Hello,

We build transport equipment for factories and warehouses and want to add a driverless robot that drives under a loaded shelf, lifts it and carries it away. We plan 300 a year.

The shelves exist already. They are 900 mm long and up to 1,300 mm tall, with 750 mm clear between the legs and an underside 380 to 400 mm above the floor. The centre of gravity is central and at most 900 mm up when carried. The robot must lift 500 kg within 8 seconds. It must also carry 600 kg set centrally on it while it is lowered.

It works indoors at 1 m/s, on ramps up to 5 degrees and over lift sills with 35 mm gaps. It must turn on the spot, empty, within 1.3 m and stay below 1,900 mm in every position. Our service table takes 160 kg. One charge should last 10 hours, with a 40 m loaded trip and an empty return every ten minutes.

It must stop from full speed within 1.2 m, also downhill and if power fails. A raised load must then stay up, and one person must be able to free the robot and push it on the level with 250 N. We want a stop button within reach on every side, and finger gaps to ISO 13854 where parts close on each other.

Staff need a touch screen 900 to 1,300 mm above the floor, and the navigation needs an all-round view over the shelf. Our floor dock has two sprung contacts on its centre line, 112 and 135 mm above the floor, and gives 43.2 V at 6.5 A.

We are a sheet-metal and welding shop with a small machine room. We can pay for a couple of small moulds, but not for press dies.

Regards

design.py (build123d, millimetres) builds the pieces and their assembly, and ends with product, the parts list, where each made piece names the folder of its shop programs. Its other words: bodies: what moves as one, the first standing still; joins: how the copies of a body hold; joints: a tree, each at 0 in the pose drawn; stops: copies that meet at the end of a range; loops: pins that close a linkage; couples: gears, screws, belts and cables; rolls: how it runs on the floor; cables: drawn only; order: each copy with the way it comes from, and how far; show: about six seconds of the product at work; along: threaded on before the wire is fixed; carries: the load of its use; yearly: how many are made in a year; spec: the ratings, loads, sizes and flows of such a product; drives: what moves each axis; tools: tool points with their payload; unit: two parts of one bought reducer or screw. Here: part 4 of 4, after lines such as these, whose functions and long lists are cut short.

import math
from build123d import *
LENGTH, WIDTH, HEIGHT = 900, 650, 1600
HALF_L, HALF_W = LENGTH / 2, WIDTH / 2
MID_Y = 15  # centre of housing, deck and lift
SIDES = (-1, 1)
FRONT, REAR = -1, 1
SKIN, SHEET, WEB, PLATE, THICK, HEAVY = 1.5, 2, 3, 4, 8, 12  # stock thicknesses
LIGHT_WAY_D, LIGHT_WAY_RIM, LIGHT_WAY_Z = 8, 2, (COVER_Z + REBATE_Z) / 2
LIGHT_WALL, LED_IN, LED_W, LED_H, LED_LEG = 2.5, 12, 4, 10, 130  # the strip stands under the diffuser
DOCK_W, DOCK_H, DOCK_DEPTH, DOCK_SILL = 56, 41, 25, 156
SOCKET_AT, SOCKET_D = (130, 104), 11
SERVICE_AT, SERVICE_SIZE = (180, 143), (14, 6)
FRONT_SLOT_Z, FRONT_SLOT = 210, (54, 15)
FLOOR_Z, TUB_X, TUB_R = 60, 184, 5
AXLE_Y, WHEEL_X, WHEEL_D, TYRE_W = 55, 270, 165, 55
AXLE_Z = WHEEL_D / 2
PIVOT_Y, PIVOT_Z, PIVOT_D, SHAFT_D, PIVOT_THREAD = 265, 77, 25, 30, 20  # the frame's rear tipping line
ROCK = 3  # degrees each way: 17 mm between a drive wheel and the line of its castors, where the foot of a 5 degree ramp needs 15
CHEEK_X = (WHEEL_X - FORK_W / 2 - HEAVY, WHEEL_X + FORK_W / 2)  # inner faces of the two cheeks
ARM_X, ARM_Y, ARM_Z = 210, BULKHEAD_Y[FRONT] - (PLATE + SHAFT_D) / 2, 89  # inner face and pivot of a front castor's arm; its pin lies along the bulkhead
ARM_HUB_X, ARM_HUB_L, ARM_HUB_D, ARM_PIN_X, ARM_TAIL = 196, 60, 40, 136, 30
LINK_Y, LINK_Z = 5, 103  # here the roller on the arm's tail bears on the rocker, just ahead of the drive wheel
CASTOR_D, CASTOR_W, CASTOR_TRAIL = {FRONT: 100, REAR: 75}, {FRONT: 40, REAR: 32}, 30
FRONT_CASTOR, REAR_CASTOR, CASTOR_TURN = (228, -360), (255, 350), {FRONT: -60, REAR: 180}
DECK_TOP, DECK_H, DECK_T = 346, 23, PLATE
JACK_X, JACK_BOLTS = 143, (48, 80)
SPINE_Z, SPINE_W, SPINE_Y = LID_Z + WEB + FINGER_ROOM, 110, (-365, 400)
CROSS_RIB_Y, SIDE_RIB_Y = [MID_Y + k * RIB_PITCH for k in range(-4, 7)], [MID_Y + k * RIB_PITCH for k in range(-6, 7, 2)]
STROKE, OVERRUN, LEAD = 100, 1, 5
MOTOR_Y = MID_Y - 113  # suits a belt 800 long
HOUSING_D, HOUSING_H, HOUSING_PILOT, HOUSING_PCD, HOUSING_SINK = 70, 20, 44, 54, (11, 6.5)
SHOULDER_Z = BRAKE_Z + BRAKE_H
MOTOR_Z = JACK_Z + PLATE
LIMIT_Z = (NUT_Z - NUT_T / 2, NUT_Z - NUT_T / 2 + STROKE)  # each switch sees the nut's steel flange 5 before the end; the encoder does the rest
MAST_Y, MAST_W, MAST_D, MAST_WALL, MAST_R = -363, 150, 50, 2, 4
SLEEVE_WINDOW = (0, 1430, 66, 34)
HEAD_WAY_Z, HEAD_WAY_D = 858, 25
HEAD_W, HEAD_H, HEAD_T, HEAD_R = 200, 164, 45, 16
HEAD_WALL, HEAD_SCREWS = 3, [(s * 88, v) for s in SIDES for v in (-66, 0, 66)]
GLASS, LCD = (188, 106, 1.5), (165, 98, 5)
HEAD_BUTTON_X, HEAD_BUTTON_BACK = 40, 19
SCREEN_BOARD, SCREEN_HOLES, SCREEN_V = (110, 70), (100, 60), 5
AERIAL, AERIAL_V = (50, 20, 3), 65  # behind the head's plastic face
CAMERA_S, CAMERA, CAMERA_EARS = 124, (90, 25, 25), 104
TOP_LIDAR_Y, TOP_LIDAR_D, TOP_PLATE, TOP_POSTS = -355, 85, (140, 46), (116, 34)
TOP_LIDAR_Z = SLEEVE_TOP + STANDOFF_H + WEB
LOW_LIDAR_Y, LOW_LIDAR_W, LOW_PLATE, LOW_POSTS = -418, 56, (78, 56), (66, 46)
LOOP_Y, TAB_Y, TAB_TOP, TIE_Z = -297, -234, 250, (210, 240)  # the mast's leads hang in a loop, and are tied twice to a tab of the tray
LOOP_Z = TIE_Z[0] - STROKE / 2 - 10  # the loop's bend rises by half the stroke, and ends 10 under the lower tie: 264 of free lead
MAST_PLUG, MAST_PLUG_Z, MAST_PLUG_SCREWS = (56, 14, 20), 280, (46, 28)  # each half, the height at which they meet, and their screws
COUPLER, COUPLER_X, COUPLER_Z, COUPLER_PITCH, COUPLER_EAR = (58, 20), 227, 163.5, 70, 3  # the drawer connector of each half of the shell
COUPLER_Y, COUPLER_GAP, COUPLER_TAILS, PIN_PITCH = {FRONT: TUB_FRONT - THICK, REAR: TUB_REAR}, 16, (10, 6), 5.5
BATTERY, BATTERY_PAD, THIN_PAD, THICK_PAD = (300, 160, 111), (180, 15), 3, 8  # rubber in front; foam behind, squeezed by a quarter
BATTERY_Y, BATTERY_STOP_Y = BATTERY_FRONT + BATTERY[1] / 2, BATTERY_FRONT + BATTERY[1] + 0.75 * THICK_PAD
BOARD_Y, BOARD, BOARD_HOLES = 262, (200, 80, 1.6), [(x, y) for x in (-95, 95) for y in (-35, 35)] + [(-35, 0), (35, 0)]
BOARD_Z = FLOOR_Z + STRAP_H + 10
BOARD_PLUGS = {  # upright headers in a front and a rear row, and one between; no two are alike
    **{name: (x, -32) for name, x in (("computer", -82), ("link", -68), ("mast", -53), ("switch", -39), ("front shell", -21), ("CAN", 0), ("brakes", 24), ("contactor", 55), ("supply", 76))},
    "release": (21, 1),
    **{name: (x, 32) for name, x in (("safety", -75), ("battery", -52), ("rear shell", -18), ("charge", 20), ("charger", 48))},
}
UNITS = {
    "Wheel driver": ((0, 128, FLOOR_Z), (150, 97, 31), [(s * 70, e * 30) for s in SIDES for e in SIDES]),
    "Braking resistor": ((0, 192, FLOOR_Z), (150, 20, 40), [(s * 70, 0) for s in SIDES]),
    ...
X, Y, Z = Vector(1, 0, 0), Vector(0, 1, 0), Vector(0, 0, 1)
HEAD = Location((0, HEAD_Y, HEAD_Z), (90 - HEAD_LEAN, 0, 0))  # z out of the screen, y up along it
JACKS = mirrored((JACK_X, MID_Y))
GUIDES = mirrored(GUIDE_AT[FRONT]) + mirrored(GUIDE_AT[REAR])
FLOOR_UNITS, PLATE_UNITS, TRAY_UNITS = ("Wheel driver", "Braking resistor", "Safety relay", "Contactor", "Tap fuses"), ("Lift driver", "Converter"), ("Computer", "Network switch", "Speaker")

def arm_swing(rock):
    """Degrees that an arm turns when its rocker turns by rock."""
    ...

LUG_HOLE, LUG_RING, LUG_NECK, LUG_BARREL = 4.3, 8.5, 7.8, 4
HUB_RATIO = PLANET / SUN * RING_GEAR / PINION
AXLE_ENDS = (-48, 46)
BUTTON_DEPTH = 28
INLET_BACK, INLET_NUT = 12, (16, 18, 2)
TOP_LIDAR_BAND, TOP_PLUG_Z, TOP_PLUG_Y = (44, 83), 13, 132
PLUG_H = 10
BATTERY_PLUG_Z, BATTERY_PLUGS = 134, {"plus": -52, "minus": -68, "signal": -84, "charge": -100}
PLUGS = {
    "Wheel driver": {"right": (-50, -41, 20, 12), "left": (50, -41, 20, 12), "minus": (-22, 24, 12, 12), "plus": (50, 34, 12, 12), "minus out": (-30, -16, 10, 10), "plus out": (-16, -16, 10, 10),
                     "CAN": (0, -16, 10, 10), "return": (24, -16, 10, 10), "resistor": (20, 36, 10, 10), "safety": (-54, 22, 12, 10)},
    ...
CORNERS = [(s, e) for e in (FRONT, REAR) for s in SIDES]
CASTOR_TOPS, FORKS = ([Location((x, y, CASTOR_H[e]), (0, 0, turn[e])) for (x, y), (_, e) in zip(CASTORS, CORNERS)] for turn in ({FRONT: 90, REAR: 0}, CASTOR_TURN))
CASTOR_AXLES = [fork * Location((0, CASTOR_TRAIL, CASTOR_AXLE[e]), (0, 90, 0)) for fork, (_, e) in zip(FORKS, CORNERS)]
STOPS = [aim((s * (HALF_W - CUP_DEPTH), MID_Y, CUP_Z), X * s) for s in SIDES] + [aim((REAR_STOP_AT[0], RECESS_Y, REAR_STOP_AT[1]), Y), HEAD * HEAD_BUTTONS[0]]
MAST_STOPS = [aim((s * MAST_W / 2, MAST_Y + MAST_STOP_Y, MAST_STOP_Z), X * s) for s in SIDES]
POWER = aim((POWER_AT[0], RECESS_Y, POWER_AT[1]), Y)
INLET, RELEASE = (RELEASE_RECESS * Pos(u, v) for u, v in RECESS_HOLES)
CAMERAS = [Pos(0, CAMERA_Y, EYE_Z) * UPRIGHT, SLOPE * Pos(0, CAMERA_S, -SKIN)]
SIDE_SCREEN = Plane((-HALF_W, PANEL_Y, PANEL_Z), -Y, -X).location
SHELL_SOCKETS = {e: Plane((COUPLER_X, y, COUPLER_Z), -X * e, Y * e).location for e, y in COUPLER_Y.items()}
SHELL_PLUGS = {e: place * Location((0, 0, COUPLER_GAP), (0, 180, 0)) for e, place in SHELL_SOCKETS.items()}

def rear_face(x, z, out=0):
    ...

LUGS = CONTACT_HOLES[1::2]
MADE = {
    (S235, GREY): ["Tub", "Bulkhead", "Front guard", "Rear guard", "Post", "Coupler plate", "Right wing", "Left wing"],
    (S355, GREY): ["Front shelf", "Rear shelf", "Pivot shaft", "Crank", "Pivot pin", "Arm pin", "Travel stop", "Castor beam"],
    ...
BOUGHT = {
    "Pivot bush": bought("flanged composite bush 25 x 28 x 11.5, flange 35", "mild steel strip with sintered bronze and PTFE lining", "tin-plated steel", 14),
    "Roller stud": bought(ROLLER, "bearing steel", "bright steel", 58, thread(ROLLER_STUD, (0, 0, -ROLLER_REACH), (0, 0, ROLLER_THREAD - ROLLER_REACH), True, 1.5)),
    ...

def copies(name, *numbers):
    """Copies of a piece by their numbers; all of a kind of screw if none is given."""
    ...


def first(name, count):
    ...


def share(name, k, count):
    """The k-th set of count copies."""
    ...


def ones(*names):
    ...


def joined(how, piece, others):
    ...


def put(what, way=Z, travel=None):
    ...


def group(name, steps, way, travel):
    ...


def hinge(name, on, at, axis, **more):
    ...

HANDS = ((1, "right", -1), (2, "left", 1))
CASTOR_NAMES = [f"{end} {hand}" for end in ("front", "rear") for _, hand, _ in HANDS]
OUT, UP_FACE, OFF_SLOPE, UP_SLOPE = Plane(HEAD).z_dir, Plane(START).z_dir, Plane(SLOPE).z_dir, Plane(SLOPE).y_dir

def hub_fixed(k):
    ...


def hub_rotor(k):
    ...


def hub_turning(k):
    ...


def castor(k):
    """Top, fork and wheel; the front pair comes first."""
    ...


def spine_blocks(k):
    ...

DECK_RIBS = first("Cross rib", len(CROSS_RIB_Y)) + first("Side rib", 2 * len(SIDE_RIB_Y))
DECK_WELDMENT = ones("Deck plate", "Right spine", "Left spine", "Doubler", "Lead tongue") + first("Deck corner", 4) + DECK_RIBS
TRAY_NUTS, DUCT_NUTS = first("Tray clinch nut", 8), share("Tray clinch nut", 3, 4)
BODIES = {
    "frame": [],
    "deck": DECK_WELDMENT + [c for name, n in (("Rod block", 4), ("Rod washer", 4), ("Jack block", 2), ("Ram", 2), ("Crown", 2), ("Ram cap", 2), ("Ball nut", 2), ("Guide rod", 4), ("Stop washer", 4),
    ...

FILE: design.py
JOINTS = [{"name": "lift", "type": "slide", "on": "frame", "moves": "deck", "at": [0, MID_Y, SPINE_Z], "axis": [0, 0, 1], "range": [0, STROKE + OVERRUN]},
          hinge("lift motor", "frame", (0, MOTOR_Y, MOTOR_Z), Z)]
for k, hand, s in HANDS:
    BODIES[f"{hand} screw"] = [f"{name}-{k}" for name in ("Ball screw", "Screw brake hub", "Brake key", "Lock nut", "Screw key", "Screw pulley", "Pulley screw")] + share("Screw bearing inner ring", k, 2)
    BODIES[f"{hand} rocker"] = ([c for name, n in (("Cheek", 2), ("Pivot bush", 2), ("Axle cap", 2), ("Axle cap screw", 4), ("Rear castor screw", 4)) for c in share(name, k, n)]
                                + [f"Castor plate-{k}", f"Castor top-{k}"] + hub_fixed(k))
    BODIES[f"{hand} arm"] = ([f"{name}-{k}" for name in ("Arm", "Arm hub", "Castor pad", "Front castor top", "Roller stud", "Roller", "Roller nut")]
                             + share("Pivot bush", k + 2, 2) + share("Front castor screw", k, 4))
    BODIES[f"{hand} wheel"], BODIES[f"{hand} rotor"] = hub_turning(k), hub_rotor(k)
    JOINTS += [hinge(f"{hand} screw", "frame", (*JACKS[k - 1], SHOULDER_Z), Z),
               hinge(f"{hand} rocker", "frame", (s * WHEEL_X, PIVOT_Y, PIVOT_Z), X, range=[-ROCK, ROCK], holds_by="load"),
               hinge(f"{hand} arm", "frame", (s * (ARM_HUB_X + ARM_HUB_L / 2), ARM_Y, ARM_Z), X, range=[arm_swing(ROCK), arm_swing(-ROCK)], holds_by="load"),
               *[hinge(f"{hand} {part}", f"{hand} rocker", (s * WHEEL_X, AXLE_Y, AXLE_Z), X) for part in ("wheel", "rotor")]]
for k, (name, fork, axle) in enumerate(zip(CASTOR_NAMES, FORKS, CASTOR_AXLES), 1):
    BODIES[f"{name} swivel"], BODIES[f"{name} castor"] = castor(k)[1:2], castor(k)[2:]
    JOINTS += [hinge(f"{name} swivel", name.split()[1] + (" arm" if k < 3 else " rocker"), fork.position, Z),
               hinge(f"{name} castor", f"{name} swivel", axle.position, Plane(axle).z_dir)]

# MIG on frame, rockers, arms and deck; TIG, ground flush, on shell and mast
# Each "glue" is adhesive tape; the "press" of nuts and standoffs is a clinch, and that of the inserts is done hot; a grommet's "snap" is its groove
JOINS = [
    *joined("weld", "Tub-1", first("Bulkhead", 2) + first("Post", 6) + ones("Front guard", "Rear guard", "Front shelf", "Rear shelf", "Castor beam", "Right wing", "Left wing", "Pivot shaft")),
    ["Front shelf-1", "Bulkhead-1", "weld"], ["Rear shelf-1", "Bulkhead-2", "weld"], ["Coupler plate-3", "Tub-1", "weld"],
    *joined("weld", "Tub-1", first("Crank", 2) + first("Arm pin", 2) + first("Travel stop", 2)), *joined("weld", "Bulkhead-1", first("Arm pin", 2)), *joined("glue", "Tub-1", first("Rest pad", 4)),
    *[j for k in (1, 2) for j in joined("weld", f"Crank-{k}", ["Pivot shaft-1", f"Pivot pin-{k}"])], *[[f"Travel stop-{k}", f"{hand.title()} wing-1", "weld"] for k, hand, _ in HANDS],
    *[j for k in (1, 2) for j in joined("weld", f"Arm-{k}", [f"Arm hub-{k}", f"Castor pad-{k}"]) + joined("press", f"Arm hub-{k}", share("Pivot bush", k + 2, 2))],
    *[j for k in (1, 2) for j in joined("weld", f"Castor plate-{k}", share("Cheek", k, 2))],
    *[[f"Pivot bush-{k}", f"Cheek-{k}", "press"] for k in range(1, 5)],
    *joined("weld", "Deck plate-1", DECK_WELDMENT[1:] + first("Rod block", 4)),
    *[j for k, hand, _ in HANDS for j in joined("weld", f"{hand.title()} spine-1", ones("Doubler") + spine_blocks(k) + first("Cross rib", len(CROSS_RIB_Y)) + share("Side rib", k, len(SIDE_RIB_Y)))],
    *[j for k, hand, _ in HANDS for j in joined("press", f"{hand.title()} wing-1", copies("Frame clinch nut", k, k + 2))],
    *joined("press", "Front cover-1", first("Cover clinch nut", 4)), *joined("press", "Tray-1", TRAY_NUTS), *joined("press", "Duct-1", DUCT_NUTS),
    *[j for end in ("Front", "Rear") for j in joined("weld", f"{end} cover-1", ones(f"{end} skirt", f"{end} housing wall") + first(f"{end} rebate wall", 2))],
    *[j for end in ("Front", "Rear") for j in joined("weld", f"{end} skirt-1", first(f"{end} rebate floor", 2))],
    *joined("weld", "Front skirt-1", ones("Front housing wall", "Panel frame") + first("Cup wall", 2) + first("Lap strip", 2) + ["Recess-2"]),
    *joined("weld", "Rear skirt-1", ones("Hood", "Dock bracket", "Recess")),
    *[[f"Cup floor-{k}", f"Cup wall-{k}", "weld"] for k in (1, 2)],
    ["Touch screen-2", "Panel frame-1", "glue"], ["Coupler plate-1", "Front cover-1", "weld"], ["Coupler plate-2", "Rear cover-1", "weld"],
    *[[f"LED strip-{k}", floor, "glue"] for k, floor in enumerate(first("Front rebate floor", 2) + first("Rear rebate floor", 2), 1)],
    *[[f"Light grommet-{k}", wall, "snap"] for k, wall in enumerate(first("Front rebate wall", 2) + first("Rear rebate wall", 2), 1)],
    ["Service socket-1", "Rear skirt-1", "snap"], ["Grommet-1", "Front housing wall-1", "snap"],
    *joined("weld", "Column-1", ones("Mast foot", "Wedge") + first("Nut strip", 3)), ["Column grommet-1", "Column-1", "snap"], *joined("weld", "Wedge-1", ones("Wedge back", "Head plate")),
    *joined("weld", "Sleeve-1", ones("Sleeve back", "Sleeve cap")),
    *joined("glue", "Head shell-1", ones("Touch screen") + first("Aerial", 2)), *joined("press", "Head shell-1", first("Head insert", 6)),
    ["Thin battery pad-1", "Pivot shaft-1", "glue"], ["Thick battery pad-1", "Battery stop-1", "glue"],
    *joined("press", "Battery strap-1", first("Board standoff", 6) + first("Breaker stud", 2)), *joined("press", "Head plate-1", copies("Board standoff", 7, 8, 9, 10)),
]


def arm_steps(k, s):
    inner, outer = share("Pivot bush", k + 2, 2)
    *free, over_wheel = share("Front castor screw", k, 4)
    return [
        *group(f"arm {k}", [
            put([f"Arm-{k}"]), put([f"Arm hub-{k}"], X * s), put([f"Castor pad-{k}"], -Z), put([inner], -X * s), put([outer], X * s),
            put([f"Roller stud-{k}", f"Roller-{k}"], X * s), put([f"Roller nut-{k}"], -X * s), put(castor(k), -Z),
            put(free, -Z), {"put": [over_wheel], "path": [[0, 0, -14], [100, 0, 0]]}], X * s, 160),
        put([f"Pivot washer-{k + 2}"], X * s), put([f"Pivot screw-{k + 2}"], X * s)]


def rocker_steps(k, s):
    """As the rocker slides onto its pin, its jaws pass over the arm's roller."""
    inner, outer = share("Cheek", k, 2)
    return [
        *group(f"rocker {k}", [
            put([f"Castor plate-{k}"]), put([inner, outer]),
            put([f"Pivot bush-{2 * k - 1}"], -X * s), put([f"Pivot bush-{2 * k}"], X * s),
            put(hub_fixed(k) + hub_rotor(k) + hub_turning(k), -Z, 160), put(share("Axle cap", k, 2), -Z), put(share("Axle cap screw", k, 4), -Z),
            put(castor(k + 2), -Z), put(share("Rear castor screw", k, 4), -Z)], X * s, 150),
        put([f"Pivot washer-{k}"], X * s), put([f"Pivot screw-{k}"], X * s)]


def jack_steps(k):
    return [
        put([f"Bearing housing-{k}"]),
        *[put([f"Screw bearing outer ring-{n}", f"Screw bearing inner ring-{n}"]) for n in (2 * k - 1, 2 * k)],
        put(share("Housing screw", k, 4)), put([f"Screw brake-{k}", f"Screw brake hub-{k}"]), put(share("Brake screw", k, 4)),
        *group(f"jack {k}", [put([f"Ram-{k}"]), put([f"Ball screw-{k}", f"Ball nut-{k}"], -Z, 170), put(share("Ball nut screw", k, 4), -Z), put([f"Brake key-{k}"], X, 10)], Z, 100),
        put([f"Lock nut-{k}"], -Z), put([f"Screw key-{k}"], X, 10), put([f"Screw pulley-{k}"], -Z), put([f"Pulley screw-{k}"], Y, 20)]


def button_steps(parts, nut_number, way):
    return [put(parts, way), put([f"Button nut-{nut_number}"], -way, 30)]


def stop(k):
    return [f"Stop button body-{k}", f"Stop button head-{k}"]


def lidar_steps(k, plate, lidar):
    return [put(share("Lidar standoff", k, 4)), *group(plate, [put(ones(plate)), put(lidar), put(share("Lidar screw", k, 4), -Z)], Z, 40), put(share("Lidar plate screw", k, 4))]


def light_steps(k, e):
    return [*[{"put": [grommet], "path": [[0, e * 8, 0], [0, 0, 140]]} for grommet in share("Light grommet", k, 2)],
            put(share("LED strip", k, 2)), put(share("Diffuser", k, 2)), put(share("Diffuser screw", k, 4), -Z)]


def coupler_steps(half, k, way):
    return [put([half], way, 30), put(share("Coupler screw", k, 2), way, 20)]


FRONT_STEPS = [
    put(ones("Front skirt")), put(ones("Panel frame"), X), put(["Recess-2"], -X), put(first("Lap strip", 2), Y), put(first("Front rebate floor", 2), -Z, 130),
    *[step for k, _, s in HANDS for step in group(f"cup {k}", [put([f"Cup wall-{k}"]), put([f"Cup floor-{k}"], -X * s)], -X * s, 40)],
    put(first("Front rebate wall", 2)), *group("front cover", [put(ones("Front cover")), put(ones("Coupler plate"), -Z), put(first("Cover clinch nut", 4), -Z)], Z, 60), put(ones("Front housing wall")),
    put(["Touch screen-2"], -X), *coupler_steps("Shell plug-1", 3, Y), *light_steps(1, FRONT), put(ones("Grommet"), -Y, 20),
    *button_steps(stop(1), 1, -X), *button_steps(stop(2), 2, X), *lidar_steps(1, "Low lidar plate", ones("Low lidar")),
    *button_steps(ones("Release switch", "Release knob"), 7, X), put(ones("Release inlet"), -X), put(ones("Inlet nut"), X),
]
REAR_STEPS = [
    put(ones("Rear skirt")), put(ones("Recess", "Dock bracket"), -Y), put(first("Rear rebate floor", 2)), put(first("Rear rebate wall", 2)),
    put(ones("Rear cover")), put(["Coupler plate-2"], -Z, 140), put(ones("Hood")), put(ones("Rear housing wall")), *light_steps(2, REAR), *coupler_steps("Shell plug-2", 4, -Y),
    put(first("Insulator", 2), Y), put(first("Contact", 2), Y), put(ones("Contact backing"), -Y), put(first("Contact spacer", 4), -Y),
    *[put([f"Ring terminal-{k}", f"Terminal sleeve-{k}"], -Y) for k in (1, 2)], put(first("Contact washer", 2), -Y), put(first("Conical washer", 4), -Y), put(copies("Contact screw"), -Y),
    put(ones("Dock sensor", "Charging socket", "Service socket"), Y), put(copies("Dock sensor screw"), -Z), put(ones("Socket nut"), -Y, 30),
    *button_steps(stop(3), 3, Y), *button_steps(ones("Power button"), 6, Y),
]
MAST_STEPS = [
    put(ones("Column")), put(ones("Mast foot"), -Z), put(first("Nut strip", 3), Z, 160),
    *group("wedge", [put(ones("Wedge")), put(ones("Wedge back"), Y), *group("head plate", [put(ones("Head plate")), put(copies("Board standoff", 7, 8, 9, 10), -OUT, 20)], OUT, 40)], -Y, 40),
    {"put": ones("Column grommet"), "path": [[0, 10, 0], [0, 0, 200]]},
    *[step for k, _, s in HANDS for step in (put(stop(k + 4), X * s), {"put": [f"Button nut-{k + 7}"], "path": [[-s * 30, 0, 0], [0, 0, 200]]})],
    *group("sleeve", [put(ones("Sleeve")), put(ones("Sleeve back"), Y), put(ones("Sleeve cap"))], Z, 170), put(first("Shim", 3), -Z, 130),
    *[put(copies("Sleeve screw", *range(k, 10, 3)), way) for k, way in ((1, -X), (2, X), (3, Y))],
    *lidar_steps(2, "Top lidar plate", ones("Top lidar", "Top lidar window")),
    put(["Depth camera-2"], UP_SLOPE, 100), put(ones("Camera window"), OFF_SLOPE), put(share("Camera screw", 2, 2), OFF_SLOPE),
    put(ones("Screen board"), OUT), put(copies("Screen board screw"), OUT),
    *group("head", [put(ones("Head shell")), put(first("Head insert", 6), -OUT, 50), put(first("Head post", 6) + first("Aerial", 2), -OUT, 50), *button_steps(stop(4), 4, UP_FACE),
                    *button_steps(ones("Start button body", "Start button cap"), 5, UP_FACE), put(ones("Touch screen"), OUT)], OUT, 80),
    put(copies("Head screw"), -OUT, 20),
]
ORDER = [
    put(ones("Tub")), put(first("Post", 6), Z, 220), put(first("Bulkhead", 2) + ones("Front guard", "Rear guard"), Z, 220), put(ones("Castor beam"), -Y), put(ones("Pivot shaft"), X, 520),
    *[step for k, _, s in HANDS for step in (put([f"Arm pin-{k}"], X * s), *group(f"crank {k}", [put([f"Crank-{k}"]), put([f"Pivot pin-{k}"], X * s)], X * s, 60))],
    put(["Travel stop-1"], -X), put(["Travel stop-2", "Coupler plate-3"], X),
    *[step for k, hand, s in HANDS for step in group(f"{hand} wing", [put(ones(f"{hand.title()} wing")), put(copies("Frame clinch nut", k, k + 2), -Z)], X * s, 60)],
    put(ones("Front shelf", "Rear shelf")),
    put(first("Rest pad", 4), Z, 230), put(first("Guide bush", 4), Z, 120), put(copies("Guide bush screw")), put(first("Guide rod", 4), Z, 230),
    *[{"put": [f"Stop washer-{k}"], "path": [[-x / 2, -y / 15, 0], [0, 0, 230]]} for k, (x, y) in enumerate(GUIDES, 1)], put(copies("Stop washer screw"), -Z),
    *[{"put": ones(name), "path": [[0, 0, 2], [-s * 30, 0, 0], [0, 0, 230]]} for name, s in zip(("Safety relay", "Contactor"), SIDES)], put(ones("Wheel driver", "Braking resistor", "Tap fuses"), Z, 230),
    put(copies("Floor unit screw"), Z, 230),
    *group("lift", [
        put(ones("Jack plate")), *jack_steps(1), *jack_steps(2),
        *group("lift motor", [put(ones("Motor plate")), put(ones("Lift motor", "Lift motor shaft")), put(copies("Gearbox screw"), -Z), put(ones("Motor key"), X, 10),
                              put(ones("Motor pulley"), -Z), put(["Pulley screw-3"], Y, 20)], Z, 60),
        {"put": ones("Belt"), "in_place": "wound"},  # an endless belt, slipped over the flanges while the motor is slid back
        put(ones("Jacking nut"), -Y, 20), put(copies("Jacking screw"), -Y, 30), put(copies("Tension screw")), put(ones(*PLATE_UNITS)), put(copies("Plate unit screw"))], Z, 230),
    put(copies("Post screw"), Z, 250), put(ones("Hatch cover"), -Z), put(copies("Hatch screw"), -Z),
    put(first("Limit switch", 2), -X, 140), put(first("Limit switch nut", 2), -X, 140),
    *[step for k, _, s in HANDS for step in arm_steps(k, s) + rocker_steps(k, s)],
    *coupler_steps("Shell socket-1", 1, -Y), *coupler_steps("Shell socket-2", 2, Y),
    {"group": "duct", "steps": [put(ones("Duct")), put(DUCT_NUTS[:2], Y, 20), put(DUCT_NUTS[2:], -Y, 20)]},
    {"put": ["@duct"], "path": [[0, 0, 22], [0, 640, 0]]}, put(share("Duct screw", 1, 2), -Y, 200), put(share("Duct screw", 2, 2), Y, 200),
    put(first("Lid post", 4) + first("Tray post", 2)),
    {"group": "strap", "steps": [put(ones("Battery strap")), put(first("Board standoff", 6) + first("Breaker stud", 2), -Z, 20), put(ones("Power board", "Breaker")),
                                 put(copies("Power board screw") + first("Breaker nut", 2))]},
    {"put": ["@strap"], "path": [[0, 0, 4], [0, 240, 0]]}, put(copies("Strap screw")),
    put(ones("Thin battery pad"), Y, 200), put(ones("Battery"), Y, 200),
    *group("battery stop", [put(ones("Battery stop")), put(ones("Thick battery pad"), -Y)], Y, 40), put(copies("Battery stop screw")),
    {"group": "tray", "steps": [put(ones("Tray")), put(TRAY_NUTS, -Z), put(["Depth camera-1"], -Y), put(share("Camera screw", 1, 2), Y, 20), put(ones(*TRAY_UNITS)), put(copies("Tray unit screw"))]},
    {"put": ["@tray"], "path": [[0, 0, 4], [0, -200, 0]]}, put(copies("Tray screw"), Z, 90),
    put(ones("Lid")), put(copies("Lid screw")), put(first("Crown", 2)), put(first("Ram cap", 2)), put(first("Ram cap screw", 4)),
    # Each half of the shell comes wired, and plugs itself in as it slides home
    *group("rear shell", REAR_STEPS, Y, 340), put(share("Shell screw", 2, 2)),
    *group("deck", [put(ones("Deck plate")), put(first("Deck corner", 4) + first("Rod block", 4), -Z),
                    *[step for k, hand, _ in HANDS for step in group(f"{hand} spine", [put(ones(f"{hand.title()} spine")), put([f"Jack block-{k}"])], -Z, 60)],
                    put(ones("Doubler", "Lead tongue") + DECK_RIBS, -Z),
                    *group("mast", MAST_STEPS, Z, 40), put(copies("Mast screw"), -Z), put(ones("Mast socket"), -Y), put(copies("Mast socket screw"), -Y)], Z, 150),
    put(first("Rod washer", 4)), put(copies("Deck screw") + copies("Rod screw")),
    # With the deck screwed down, the loop is plugged in and screwed fast from the open front
    {"put": ones("Mast plug"), "path": [[0, 0, -12], [0, -180, 0]]}, put(copies("Mast plug screw"), -Y, 180),
    *group("front shell", FRONT_STEPS, -Y, 560), *[{"put": [f"Shell screw-{k}"], "path": [[0, 0, 20], [s * 60, 0, 0]]} for k, _, s in HANDS],
]

# ---- Leads
# Their ties, and the small plugs at the units and the board, are not drawn

RED, DARK, DATA, SAFE, PALE = "red plastic", "black rubber", "grey plastic", "yellow plastic", "white plastic"
BEND = 3.2  # radius, in diameters


def socket(name, plug, offset=0):
    (x, y, z), (_, _, h), _ = UNITS[name]
    return x + PLUGS[name][plug][0] + offset, y + PLUGS[name][plug][1], z + h + PLUG_H


def header(name, offset=0):
    return BOARD_PLUGS[name][0] + offset, BOARD_Y + BOARD_PLUGS[name][1], BOARD_Z + BOARD[2]


def pole(name):
    return BATTERY_PLUGS[name], BATTERY_Y + BATTERY[1] / 2 + PLUG_H, BATTERY_PLUG_Z


def at(place, *point):
    return tuple((place * Pos(*point)).position)


def behind(button):
    return at(button, 0, 0, -BUTTON_DEPTH)


def crimp(k):
    return at(LUGS[k], LUG_NECK + 4, 0, LUG_BARREL / 2)


def light(s, e):
    return s * (HALF_W - LED_IN), e * (HALF_L - LED_LEG), LIGHT_WAY_Z


def pin(end, k, plug=True):
    """Where the k-th of ten leads, from the right, enters the shell's or the frame's half of a drawer connector."""
    return COUPLER_X + (k - 5.5) * PIN_PITCH, at((SHELL_PLUGS if plug else SHELL_SOCKETS)[end], 0, 0, -COUPLER_TAILS[plug])[1], COUPLER_Z


def square(start, moves, end):
    """Corners of a way: "z150 x" goes to z = 150, then to the end's x; "z150,x" does both in one slanting move."""
    corners = [tuple(start)]
    for move in moves.split():
        corner = list(corners[-1])
        for word in move.split(","):
            k = "xyz".index(word[0])
            corner[k] = float(word[1:] or end[k])
        corners.append(tuple(corner))
    return corners


def run(body, d, corners):
    """Points and directions along corners that are rounded to the lead's least bend."""
    points = [Vector(c) for c in corners]
    ways = [(b - a).normalized() for a, b in zip(points, points[1:])]
    marks = [(points[0], ways[0])]
    for p, a, b in zip(points[1:], ways, ways[1:]):
        t = BEND * d * math.tan(math.radians(a.get_angle(b)) / 2)
        marks += [(p - a * t, a), (p + b * t, b)]
    marks.append((points[-1], ways[-1]))
    return [[body, list(p), list(way)] for k, (p, way) in enumerate(marks) if k == 0 or (p - marks[k - 1][0]).length > 0.5]


def lead(d, finish, start, moves, end, body="frame", first=()):
    return {"d": d, "finish": finish, "through": [*first, *run(body, d, square(start, moves, end))]}


def mast_leads(d, finish, x, corners, moves, end):
    """Down the column and through the deck to the mast's socket; from its plug round a hanging loop that gives the stroke."""
    down = square((x, MAST_Y, corners[-1][2]), f"z{DECK_TOP - 28} y{LOOP_Y} z{MAST_PLUG_Z + MAST_PLUG[2]}", None)
    loop = run("deck", d, [(x, LOOP_Y, MAST_PLUG_Z - MAST_PLUG[2]), (x, LOOP_Y, LOOP_Z)])
    return [{"d": d, "finish": finish, "through": run("deck", d, corners + down)}, lead(d, finish, (x, TAB_Y - d / 2 - 0.3, TIE_Z[0]), moves, end, first=loop)]


def head_lead(d, finish, corners):
    return {"d": d, "finish": finish, "through": run("deck", d, [at(HEAD, *corner) for corner in corners])}


def wheel_lead(hand, s):
    """Out of the axle, up the tub's wall in a free bow, and in through its window."""
    end, x = socket("Wheel driver", hand), s * (TUB_X + 12)
    through = run("frame", 7, square((s * (WHEEL_X + AXLE_ENDS[0]), AXLE_Y, AXLE_Z), f"x{x} z140,y x z", end))
    return {"d": 7, "finish": DARK, "through": [[f"{hand} rocker", *p[1:]] for p in through[:3]] + through[4:]}


def from_head(x, y, z):
    """Down behind the camera and into the column."""
    return [(x, y, z), (x, y, HEAD_WAY_Z)]


LIDAR_PLUG = (0, TOP_LIDAR_Y + TOP_PLUG_Y, TOP_LIDAR_Z + TOP_PLUG_Z)
LIDAR_WAY = [*square(LIDAR_PLUG, f"y{LIDAR_PLUG[1] + 18} z{LIDAR_PLUG[2] - 34}", None), (13, MAST_Y + 40, SLEEVE_WINDOW[1])]
SCREEN_WAY = [at(HEAD, 6, v, -29) for v in (-30, -48)] + from_head(6, -431, 922)

STOP_WAY = [behind(STOPS[3]), at(HEAD, -HEAD_BUTTON_X, -52, -HEAD_BUTTON_BACK)] + from_head(-6, -431, 915)
CAMERA_BACK = [at(CAMERAS[1], 0, 0, -CAMERA[2] - out) for out in (0, 7)]
CAMERA_WAY = CAMERA_BACK + from_head(0, -427, CAMERA_BACK[1][2])
BUTTON_V = HEAD_H / 2 - BUTTON_DEPTH

# Rails
#   38.4 V, 63 A: battery, breaker with the main switch, contactor, wheel driver, and on to the lift driver; 10 mm2 and 6 mm2 cores. The braking resistor takes what the motors return
#   38.4 V, 7 A: the breaker's 16 A branch to the converter, ahead of the contactor; 2.5 mm2. The power button works the battery's own switch, so that nothing draws current when it is off
#   38.4 V, 0.1 A: a tap on each stud of the contactor, through its own 1 A fuse beside it, to the precharge on the board; 1.5 mm2 up to the fuses
#   43.2 V, 6.5 A: contacts and socket, each through a blocking diode of the board, and its 10 A fuse, to the battery; 1.5 mm2
#   24 V, 5 A: converter to board, and through its fuses to computer, network switch, lights, safety relay, brakes, the drivers' logic and the contactor's coil
#   24 V, 1 A: the release, from the converter ahead of the board's main fuse or from the inlet in the left side, through a diode each and a 2 A fuse
#   5 V and 3.3 V, 0.2 A: regulators on the board, for its controller, its CAN port and the dock sensor
# Each consumer, its driver or input, and its cable
#   Hub motors, 34 A peak, with brake, encoder and Hall sensors: the wheel driver's two channels, one hybrid lead each; at its plug the brake's cores and the brake output branch off to the board
#   Lift motor, 30 A peak, its encoder and both limit switches: the lift driver, a lead each. It drops the screw brakes if the motor loses its load, as when the belt fails
#   All four brakes: the board, where diodes join their driver's output and the release switch, so that neither feeds the other
#   Six stop buttons, the mast's three joined behind its socket: two channels in series, through the connectors and the board to the safety relay, for a stop of category 1. Its instant contacts start the drivers' quick stop
#     After 1.2 s its delayed ones cut both safe-torque-off inputs, the supply of the brake outputs and the contactor's coil; at standstill the drivers have set the brakes already
#   Release switch: turned left it frees the wheels, for pushing with about 170 N; held right it frees the screws, and the load sinks at about 8 mm/s against the lift motor's dynamic braking
#     Either way its NC contacts open both stop channels. It needs neither controller, drivers, safety relay nor, with 24 V at the inlet, the battery
#   Reset: the green button, in series with the contactor's mirror contact. The board then charges the drivers through 470 ohm, 4 W at most, before it lets that close, and gives up after 5 s
#   Lidars and screen board: Ethernet and 24 V from the network switch; depth cameras and side screen: the computer; head screen, aerials and the green button's second contact: the screen board
#   Battery, board, lift driver and wheel driver: one CAN line; board and computer: a serial line; service socket: USB to the board's controller. There is no fan
CABLES = [
    # Battery rail
    lead(6, RED, pole("plus"), "y439 z180 y z270 x z", socket("Breaker", "in")),
    lead(6, RED, socket("Breaker", "out"), "z270 y296 x,y250,z246 y z", socket("Contactor", "in")),
    lead(6, RED, socket("Contactor", "out"), "z150 x z", socket("Wheel driver", "plus")),
    lead(6, DARK, pole("minus"), "y439 z180 y330 z248 y280 x,y234 y z", socket("Wheel driver", "minus")),
    lead(4.5, RED, socket("Wheel driver", "plus out"), "z164 y z", socket("Lift driver", "plus")),
    lead(4.5, DARK, socket("Wheel driver", "minus out"), "z164 y z", socket("Lift driver", "minus")),
    lead(4, DARK, socket("Wheel driver", "resistor"), "z126 y z", socket("Braking resistor", "in")),
    lead(3, RED, socket("Breaker", "converter"), "z262 y286 x,y250,z246 y z", socket("Converter", "plus")),
    lead(3, DARK, socket("Wheel driver", "return"), "z166 x y z", socket("Converter", "minus")),
    lead(4, DATA, pole("signal"), "y436 z180 y320 z216 x,y z", header("battery")),
    # Charging
    lead(3, RED, crimp(0), "x100 x130,y424 x z y", pin(REAR, 1)),
    lead(3, DARK, crimp(1), "x80 x110,y424,z126 x z y", pin(REAR, 2)),
    lead(3, RED, at(rear_face(*SOCKET_AT), 0, -2, -18), "y420 x z y", pin(REAR, 3)),
    lead(3, DARK, at(rear_face(*SOCKET_AT), 0, 2, -18), "y420 x z y", pin(REAR, 4)),
    lead(7, DARK, pin(REAR, 1.5, False), "y338 x168,z180 x76 z228 x,y z", header("charger", -5)),
    lead(7, DARK, pin(REAR, 3.5, False), "y329 x168,z180 x88 z228 x,y z", header("charger", 5)),
    lead(7, DARK, pole("charge"), "y441 z180 y310 z238 x-18,y284 x,y z", header("charge")),
    # 24 V
    lead(5, DARK, socket("Converter", "out"), "z212 y z", header("supply")),
    lead(4, DARK, header("computer"), "z208.5 y z", socket("Computer", "power")),
    lead(4, DARK, header("switch"), "z208.5 y-220 x y z", socket("Network switch", "power")),
    # Front half of the shell, and on from its socket; the lidar's lead comes down beside the tray's leads, and slides off clear of them
    lead(4, PALE, light(-1, FRONT), "y-258 x-285 y-300 y-340,z y-400 x-254,y-431 x y", pin(FRONT, 1)),
    lead(5, DATA, at(SIDE_SCREEN, 50, 0, -GLASS[2] - LCD[2]), "x-298 y-300 y-360,z y-398 x-259,y-437 x y", pin(FRONT, 3)),
    lead(4, SAFE, behind(STOPS[0]), "x-262 z215 x-312 z y-395 x-264,y-443 x y", pin(FRONT, 5)),
    lead(5, DARK, (0, LOW_LIDAR_Y + LOW_LIDAR_W / 2 + 14, FRONT_SLOT_Z), "y-314 x-60 z176 y-420 x80 x126,z130 x160,y-434 x z y", pin(FRONT, 6)),
    lead(4, DARK, at(INLET, 0, 0, -SKIN - INLET_BACK), "x277 y-432 x z y", pin(FRONT, 7)),
    lead(4, SAFE, behind(STOPS[1]), "x262 z215 x312 z y-398 x269,y-441 x y", pin(FRONT, 8)),
    lead(5, SAFE, at(RELEASE, -7.5, 0, 8 - BUTTON_DEPTH), "y-434 x z y", pin(FRONT, 9)),
    lead(4, PALE, light(1, FRONT), "y-258 x282 y-300 y-340,z y-430 x y", pin(FRONT, 10)),
    lead(6, SAFE, pin(FRONT, 5, False), "y-360 x150 y-240 x90,y-222,z223 x-45 y165 x,y195 y z", header("front shell")),
    lead(5, DARK, pin(FRONT, 2, False), "y-368 x y z", socket("Network switch", "low lidar")),
    lead(5, DATA, pin(FRONT, 8, False), "y-353 x159 y-229 x110 x60,y-224,z184 x y z", socket("Computer", "side screen")),
    lead(5, DARK, pin(FRONT, 10, False), "y-346 x168 y-219 x110,z233 x-60 y-170 y-130,z217 y x z", header("release")),
    # Rear half of the shell, and on from its socket
    lead(4, SAFE, behind(STOPS[2]), "y388 z80 y421 x z y", pin(REAR, 5)),
    lead(4, DARK, behind(POWER), "y386 z74 y421 x z y", pin(REAR, 6)),
    lead(4, PALE, light(-1, REAR), "y282 z152 y395 x-272,y436 x-245 z80 x z y", pin(REAR, 7)),
    lead(4, DATA, at(rear_face(*SERVICE_AT), 0, 0, -18), "y412 x204,z134 x z y", pin(REAR, 8)),
    lead(3, DATA, (DOCK_W / 2, HALF_L - 8, LIGHT_WAY_Z), "x80 x110,z x y", pin(REAR, 9)),
    lead(4, PALE, light(1, REAR), "y282 z152 y340 y380,z y412 x y", pin(REAR, 10)),
    lead(7, SAFE, pin(REAR, 7.5, False), "y320 x168,z180 x97 z226 x40,y308,z254 x,y z", header("rear shell")),
    # Stop circuit
    *mast_leads(4, SAFE, -6, STOP_WAY, "z263 x z208.5 y z", header("mast")),
    *[lead(4, SAFE, behind(button), f"x{s * 20} z{DECK_TOP - 28} y{LOOP_Y} z{MAST_PLUG_Z + MAST_PLUG[2]}", None, "deck") for button, s in zip(MAST_STOPS, SIDES)],
    lead(6, SAFE, socket("Safety relay", "board"), "z226 y250 x,y z", header("safety")),
    lead(5, SAFE, socket("Safety relay", "wheels"), "z197 x z", socket("Wheel driver", "safety")),
    lead(5, SAFE, socket("Safety relay", "lift"), "z197 x y z", socket("Lift driver", "safety")),
    lead(5, SAFE, header("contactor", -4), "z224 y200 x,y z", socket("Contactor", "control")),
    # Precharge: short taps from both studs of the contactor to their fuses, and on to the board
    lead(3, RED, socket("Contactor", "in", 5), "z140 x,y z", socket("Tap fuses", "pack")),
    lead(3, RED, socket("Contactor", "out", 5), "z152 y140 x,y z", socket("Tap fuses", "bus")),
    lead(4, RED, socket("Tap fuses", "out"), "z234 x y z", header("contactor", 8)),
    # Drives
    *[wheel_lead(hand, s) for _, hand, s in HANDS],
    lead(7, DARK, (-12, MOTOR_Y + 46, MOTOR_Z + 112), "y z", socket("Lift driver", "motor")),
    lead(5, DATA, (0, MOTOR_Y + 46, MOTOR_Z + 135), "y z", socket("Lift driver", "encoder")),
    *[lead(3, DARK, (s * JACK_X, MID_Y + HOUSING_D / 2, SHOULDER_Z - 10), "y70 z176 x y194 z212 y z", header("brakes", s * 5)) for s in SIDES],
    *[lead(3, DARK, header("brakes", s * 10), "z212 y194 z186 x,y z", socket("Wheel driver", hand, -s * 7)) for _, hand, s in HANDS],
    lead(3, DARK, socket("Lift driver", "brake"), "z190 x y194 z212 y z", header("brakes")),
    lead(3, DATA, (-TUB_X - 32, MID_Y, LIMIT_Z[0]), "x-230 y-58,z148 x z174 y z", socket("Lift driver", "low")),
    lead(3, DATA, (-TUB_X - 32, MID_Y, LIMIT_Z[1]), "x-230 z226 y-38 x-170 z200 x y z", socket("Lift driver", "high")),
    lead(4, DATA, header("CAN"), "z208.5 y z", socket("Lift driver", "board")),
    lead(4, DATA, socket("Lift driver", "CAN"), "z164 y z", socket("Wheel driver", "CAN")),
    # Sensors and data
    *mast_leads(5, DARK, 13, LIDAR_WAY, "z266.5 x y z", socket("Network switch", "top lidar")),
    *mast_leads(5, DATA, 6, SCREEN_WAY, "z276 x y z", socket("Network switch", "screen")),
    *mast_leads(4, DARK, 0, CAMERA_WAY, "z274 x y z", socket("Computer", "head camera")),
    lead(4, DARK, at(CAMERAS[0], -8, 0, -CAMERA[2]), "y z196 x z", socket("Computer", "camera")),
    lead(4, DATA, socket("Computer", "network"), "z181.5 x z", socket("Network switch", "computer")),
    lead(4, DATA, header("link"), "z208.5 y z", socket("Computer", "board")),
    lead(3, DARK, socket("Speaker", "in"), "z180 y z", socket("Computer", "speaker")),
    # In the head: the green button to the screen board, and to the two spare cores of the stop lead; the aerials; the screen's ribbon
    head_lead(3, DATA, [(HEAD_BUTTON_X + 2, v, n) for v, n in ((BUTTON_V, -HEAD_BUTTON_BACK), (-10, -HEAD_BUTTON_BACK), (-10, -31))]),
    head_lead(3, SAFE, [(s * (HEAD_BUTTON_X - 4), v, -HEAD_BUTTON_BACK) for s, v in ((1, BUTTON_V), (1, 30), (-1, 30), (-1, BUTTON_V))]),
    *[head_lead(1.5, DARK, [(-20, v, n) for v, n in ((e * AERIAL_V, -HEAD_WALL - AERIAL[2]), (e * AERIAL_V, -13), (8 + e * 8, -13), (8 + e * 8, -26))]) for e in SIDES],
    head_lead(1, PALE, [(12, v, n) for v, n in ((40, -GLASS[2] - LCD[2]), (40, -14), (SCREEN_V, -14), (SCREEN_V, -30))]),
]


def travel(to, covered, ahead, seconds):
    swivels = {f"{name} swivel": (90 + 90 * ahead - CASTOR_TURN[e] + 180) % 360 - 180 for name, (_, e) in zip(CASTOR_NAMES, CORNERS)}
    return {"move": {"roll": to, **swivels, **{f"{name} castor": math.degrees(2 * covered / CASTOR_D[FRONT]) for name in CASTOR_NAMES[:2]}}, "seconds": seconds}


product = {
    "name": "Under-ride lifting robot",
    "yearly": 300,
    "pieces": {**{name: {"folder": name.lower().replace(" ", "_"), "material": material, "finish": finish} for (material, finish), names in MADE.items() for name in names}, **BOUGHT},
    "bodies": BODIES,
    "joins": JOINS,
    "joints": JOINTS,  # the "load" of rockers and arms is the floor, which turns them where it is uneven
    "loops": [{"between": [f"{hand} rocker", f"{hand} arm"], "type": "slot", "at": [s * (CHEEK_X[0] + HEAVY / 2), LINK_Y, LINK_Z], "axis": [1, 0, 0], "along": [0, 1, 0]} for _, hand, s in HANDS],
    "stops": [{"joint": "lift", "at": 0, "between": ["Stop washer-1", "Rest pad-1"]}, {"joint": "lift", "at": STROKE + OVERRUN, "between": ["Stop washer-1", "Guide bush-1"]},
              *[{"joint": f"{hand} {lever}", "at": angle, "between": [f"Arm-{k}", f"Travel stop-{k}"]} for k, hand, _ in HANDS
                for rock in (-ROCK, ROCK) for lever, angle in (("rocker", rock), ("arm", arm_swing(rock)))]],
    "couples": [*[{"follows": f"{hand} screw", "drive": "lift", "ratio": -360 / LEAD, "between": [f"Ball screw-{k}", f"Ball nut-{k}"], "unit": True} for k, hand, _ in HANDS],
                *[{"follows": f"{hand} rotor", "drive": f"{hand} wheel", "ratio": -HUB_RATIO, "between": [f"Hub motor rotor-{k}", f"Hub motor shell-{k}"], "unit": True} for k, hand, _ in HANDS],
                {"follows": "lift motor", "drive": "right screw", "between": ["Motor pulley-1", "Screw pulley-1"], "belt": "Belt-1"}],
    # The lift: 1.27 N m x 10 through gearbox, belt and screws at 0.94 x 0.95 x 0.9 gives 12.8 kN, and the driver holds it to the belt's 10 kN; 38.4 V gives 240 rpm x 5 mm
    # It needs 5.4 kN, or 7.7 kN with the guides' friction when a shelf behind the mast lies 160 off centre; each screw runs back with 1.9 N m, 3.1 at most, against its brake's 4
    # A wheel: 3.2 N m x 12 x 0.92, and twice that at peak; with 600 kg it needs 32 N m on 5 degrees, and 51 from rest out of a 35 mm gap, at a grip of 0.48
    # With the load 160 aft the rear castors cross such a gap rolling. The driver allows 1 m/s forward, 0.3 m/s in reverse and 0.5 m/s2; its quick stop takes 1 m/s2 forward and 0.5 in reverse
    "drives": [*[{"joint": f"{hand} wheel", "by": [f"Hub motor stator-{k}", f"Hub motor shell-{k}"], "rated": 35, "peak": 70, "speed": 695, "brake": True} for k, hand, _ in HANDS],
               {"joint": "lift", "by": ["Lift motor-1", "Lift motor shaft-1"], "rated": 10000, "peak": 10000, "speed": 20, "brake": True}],
    "tools": [{"on": "Deck plate-1", "at": [0, MID_Y, DECK_TOP], "payload_kg": 500}],
    "rolls": {"along": [0, -1, 0], "wheels": [[f"{hand} wheel", f"Hub motor tyre-{k}"] for k, hand, _ in HANDS] + [[f"rear {hand} castor", f"Castor wheel-{k}"] for k, hand, _ in HANDS]},
    "carries": [{"on": ["Deck plate-1"], "newtons": 5900}],
    "cables": CABLES,
    "order": ORDER,
    "show": [travel(-80, 80, REAR, 0.5), travel(-450, 450, REAR, 1.3), {"move": {"lift": STROKE}, "seconds": 1.6},
             travel(-350, 550, FRONT, 0.6), travel(250, 1150, FRONT, 1.6), {"move": {"lift": 0}, "seconds": 1.6}],
    "spec": {"size": [WIDTH, None, HEIGHT], "grams": 125000, "volts": 38.4, "watts": 50, "run_hours": 10},
}
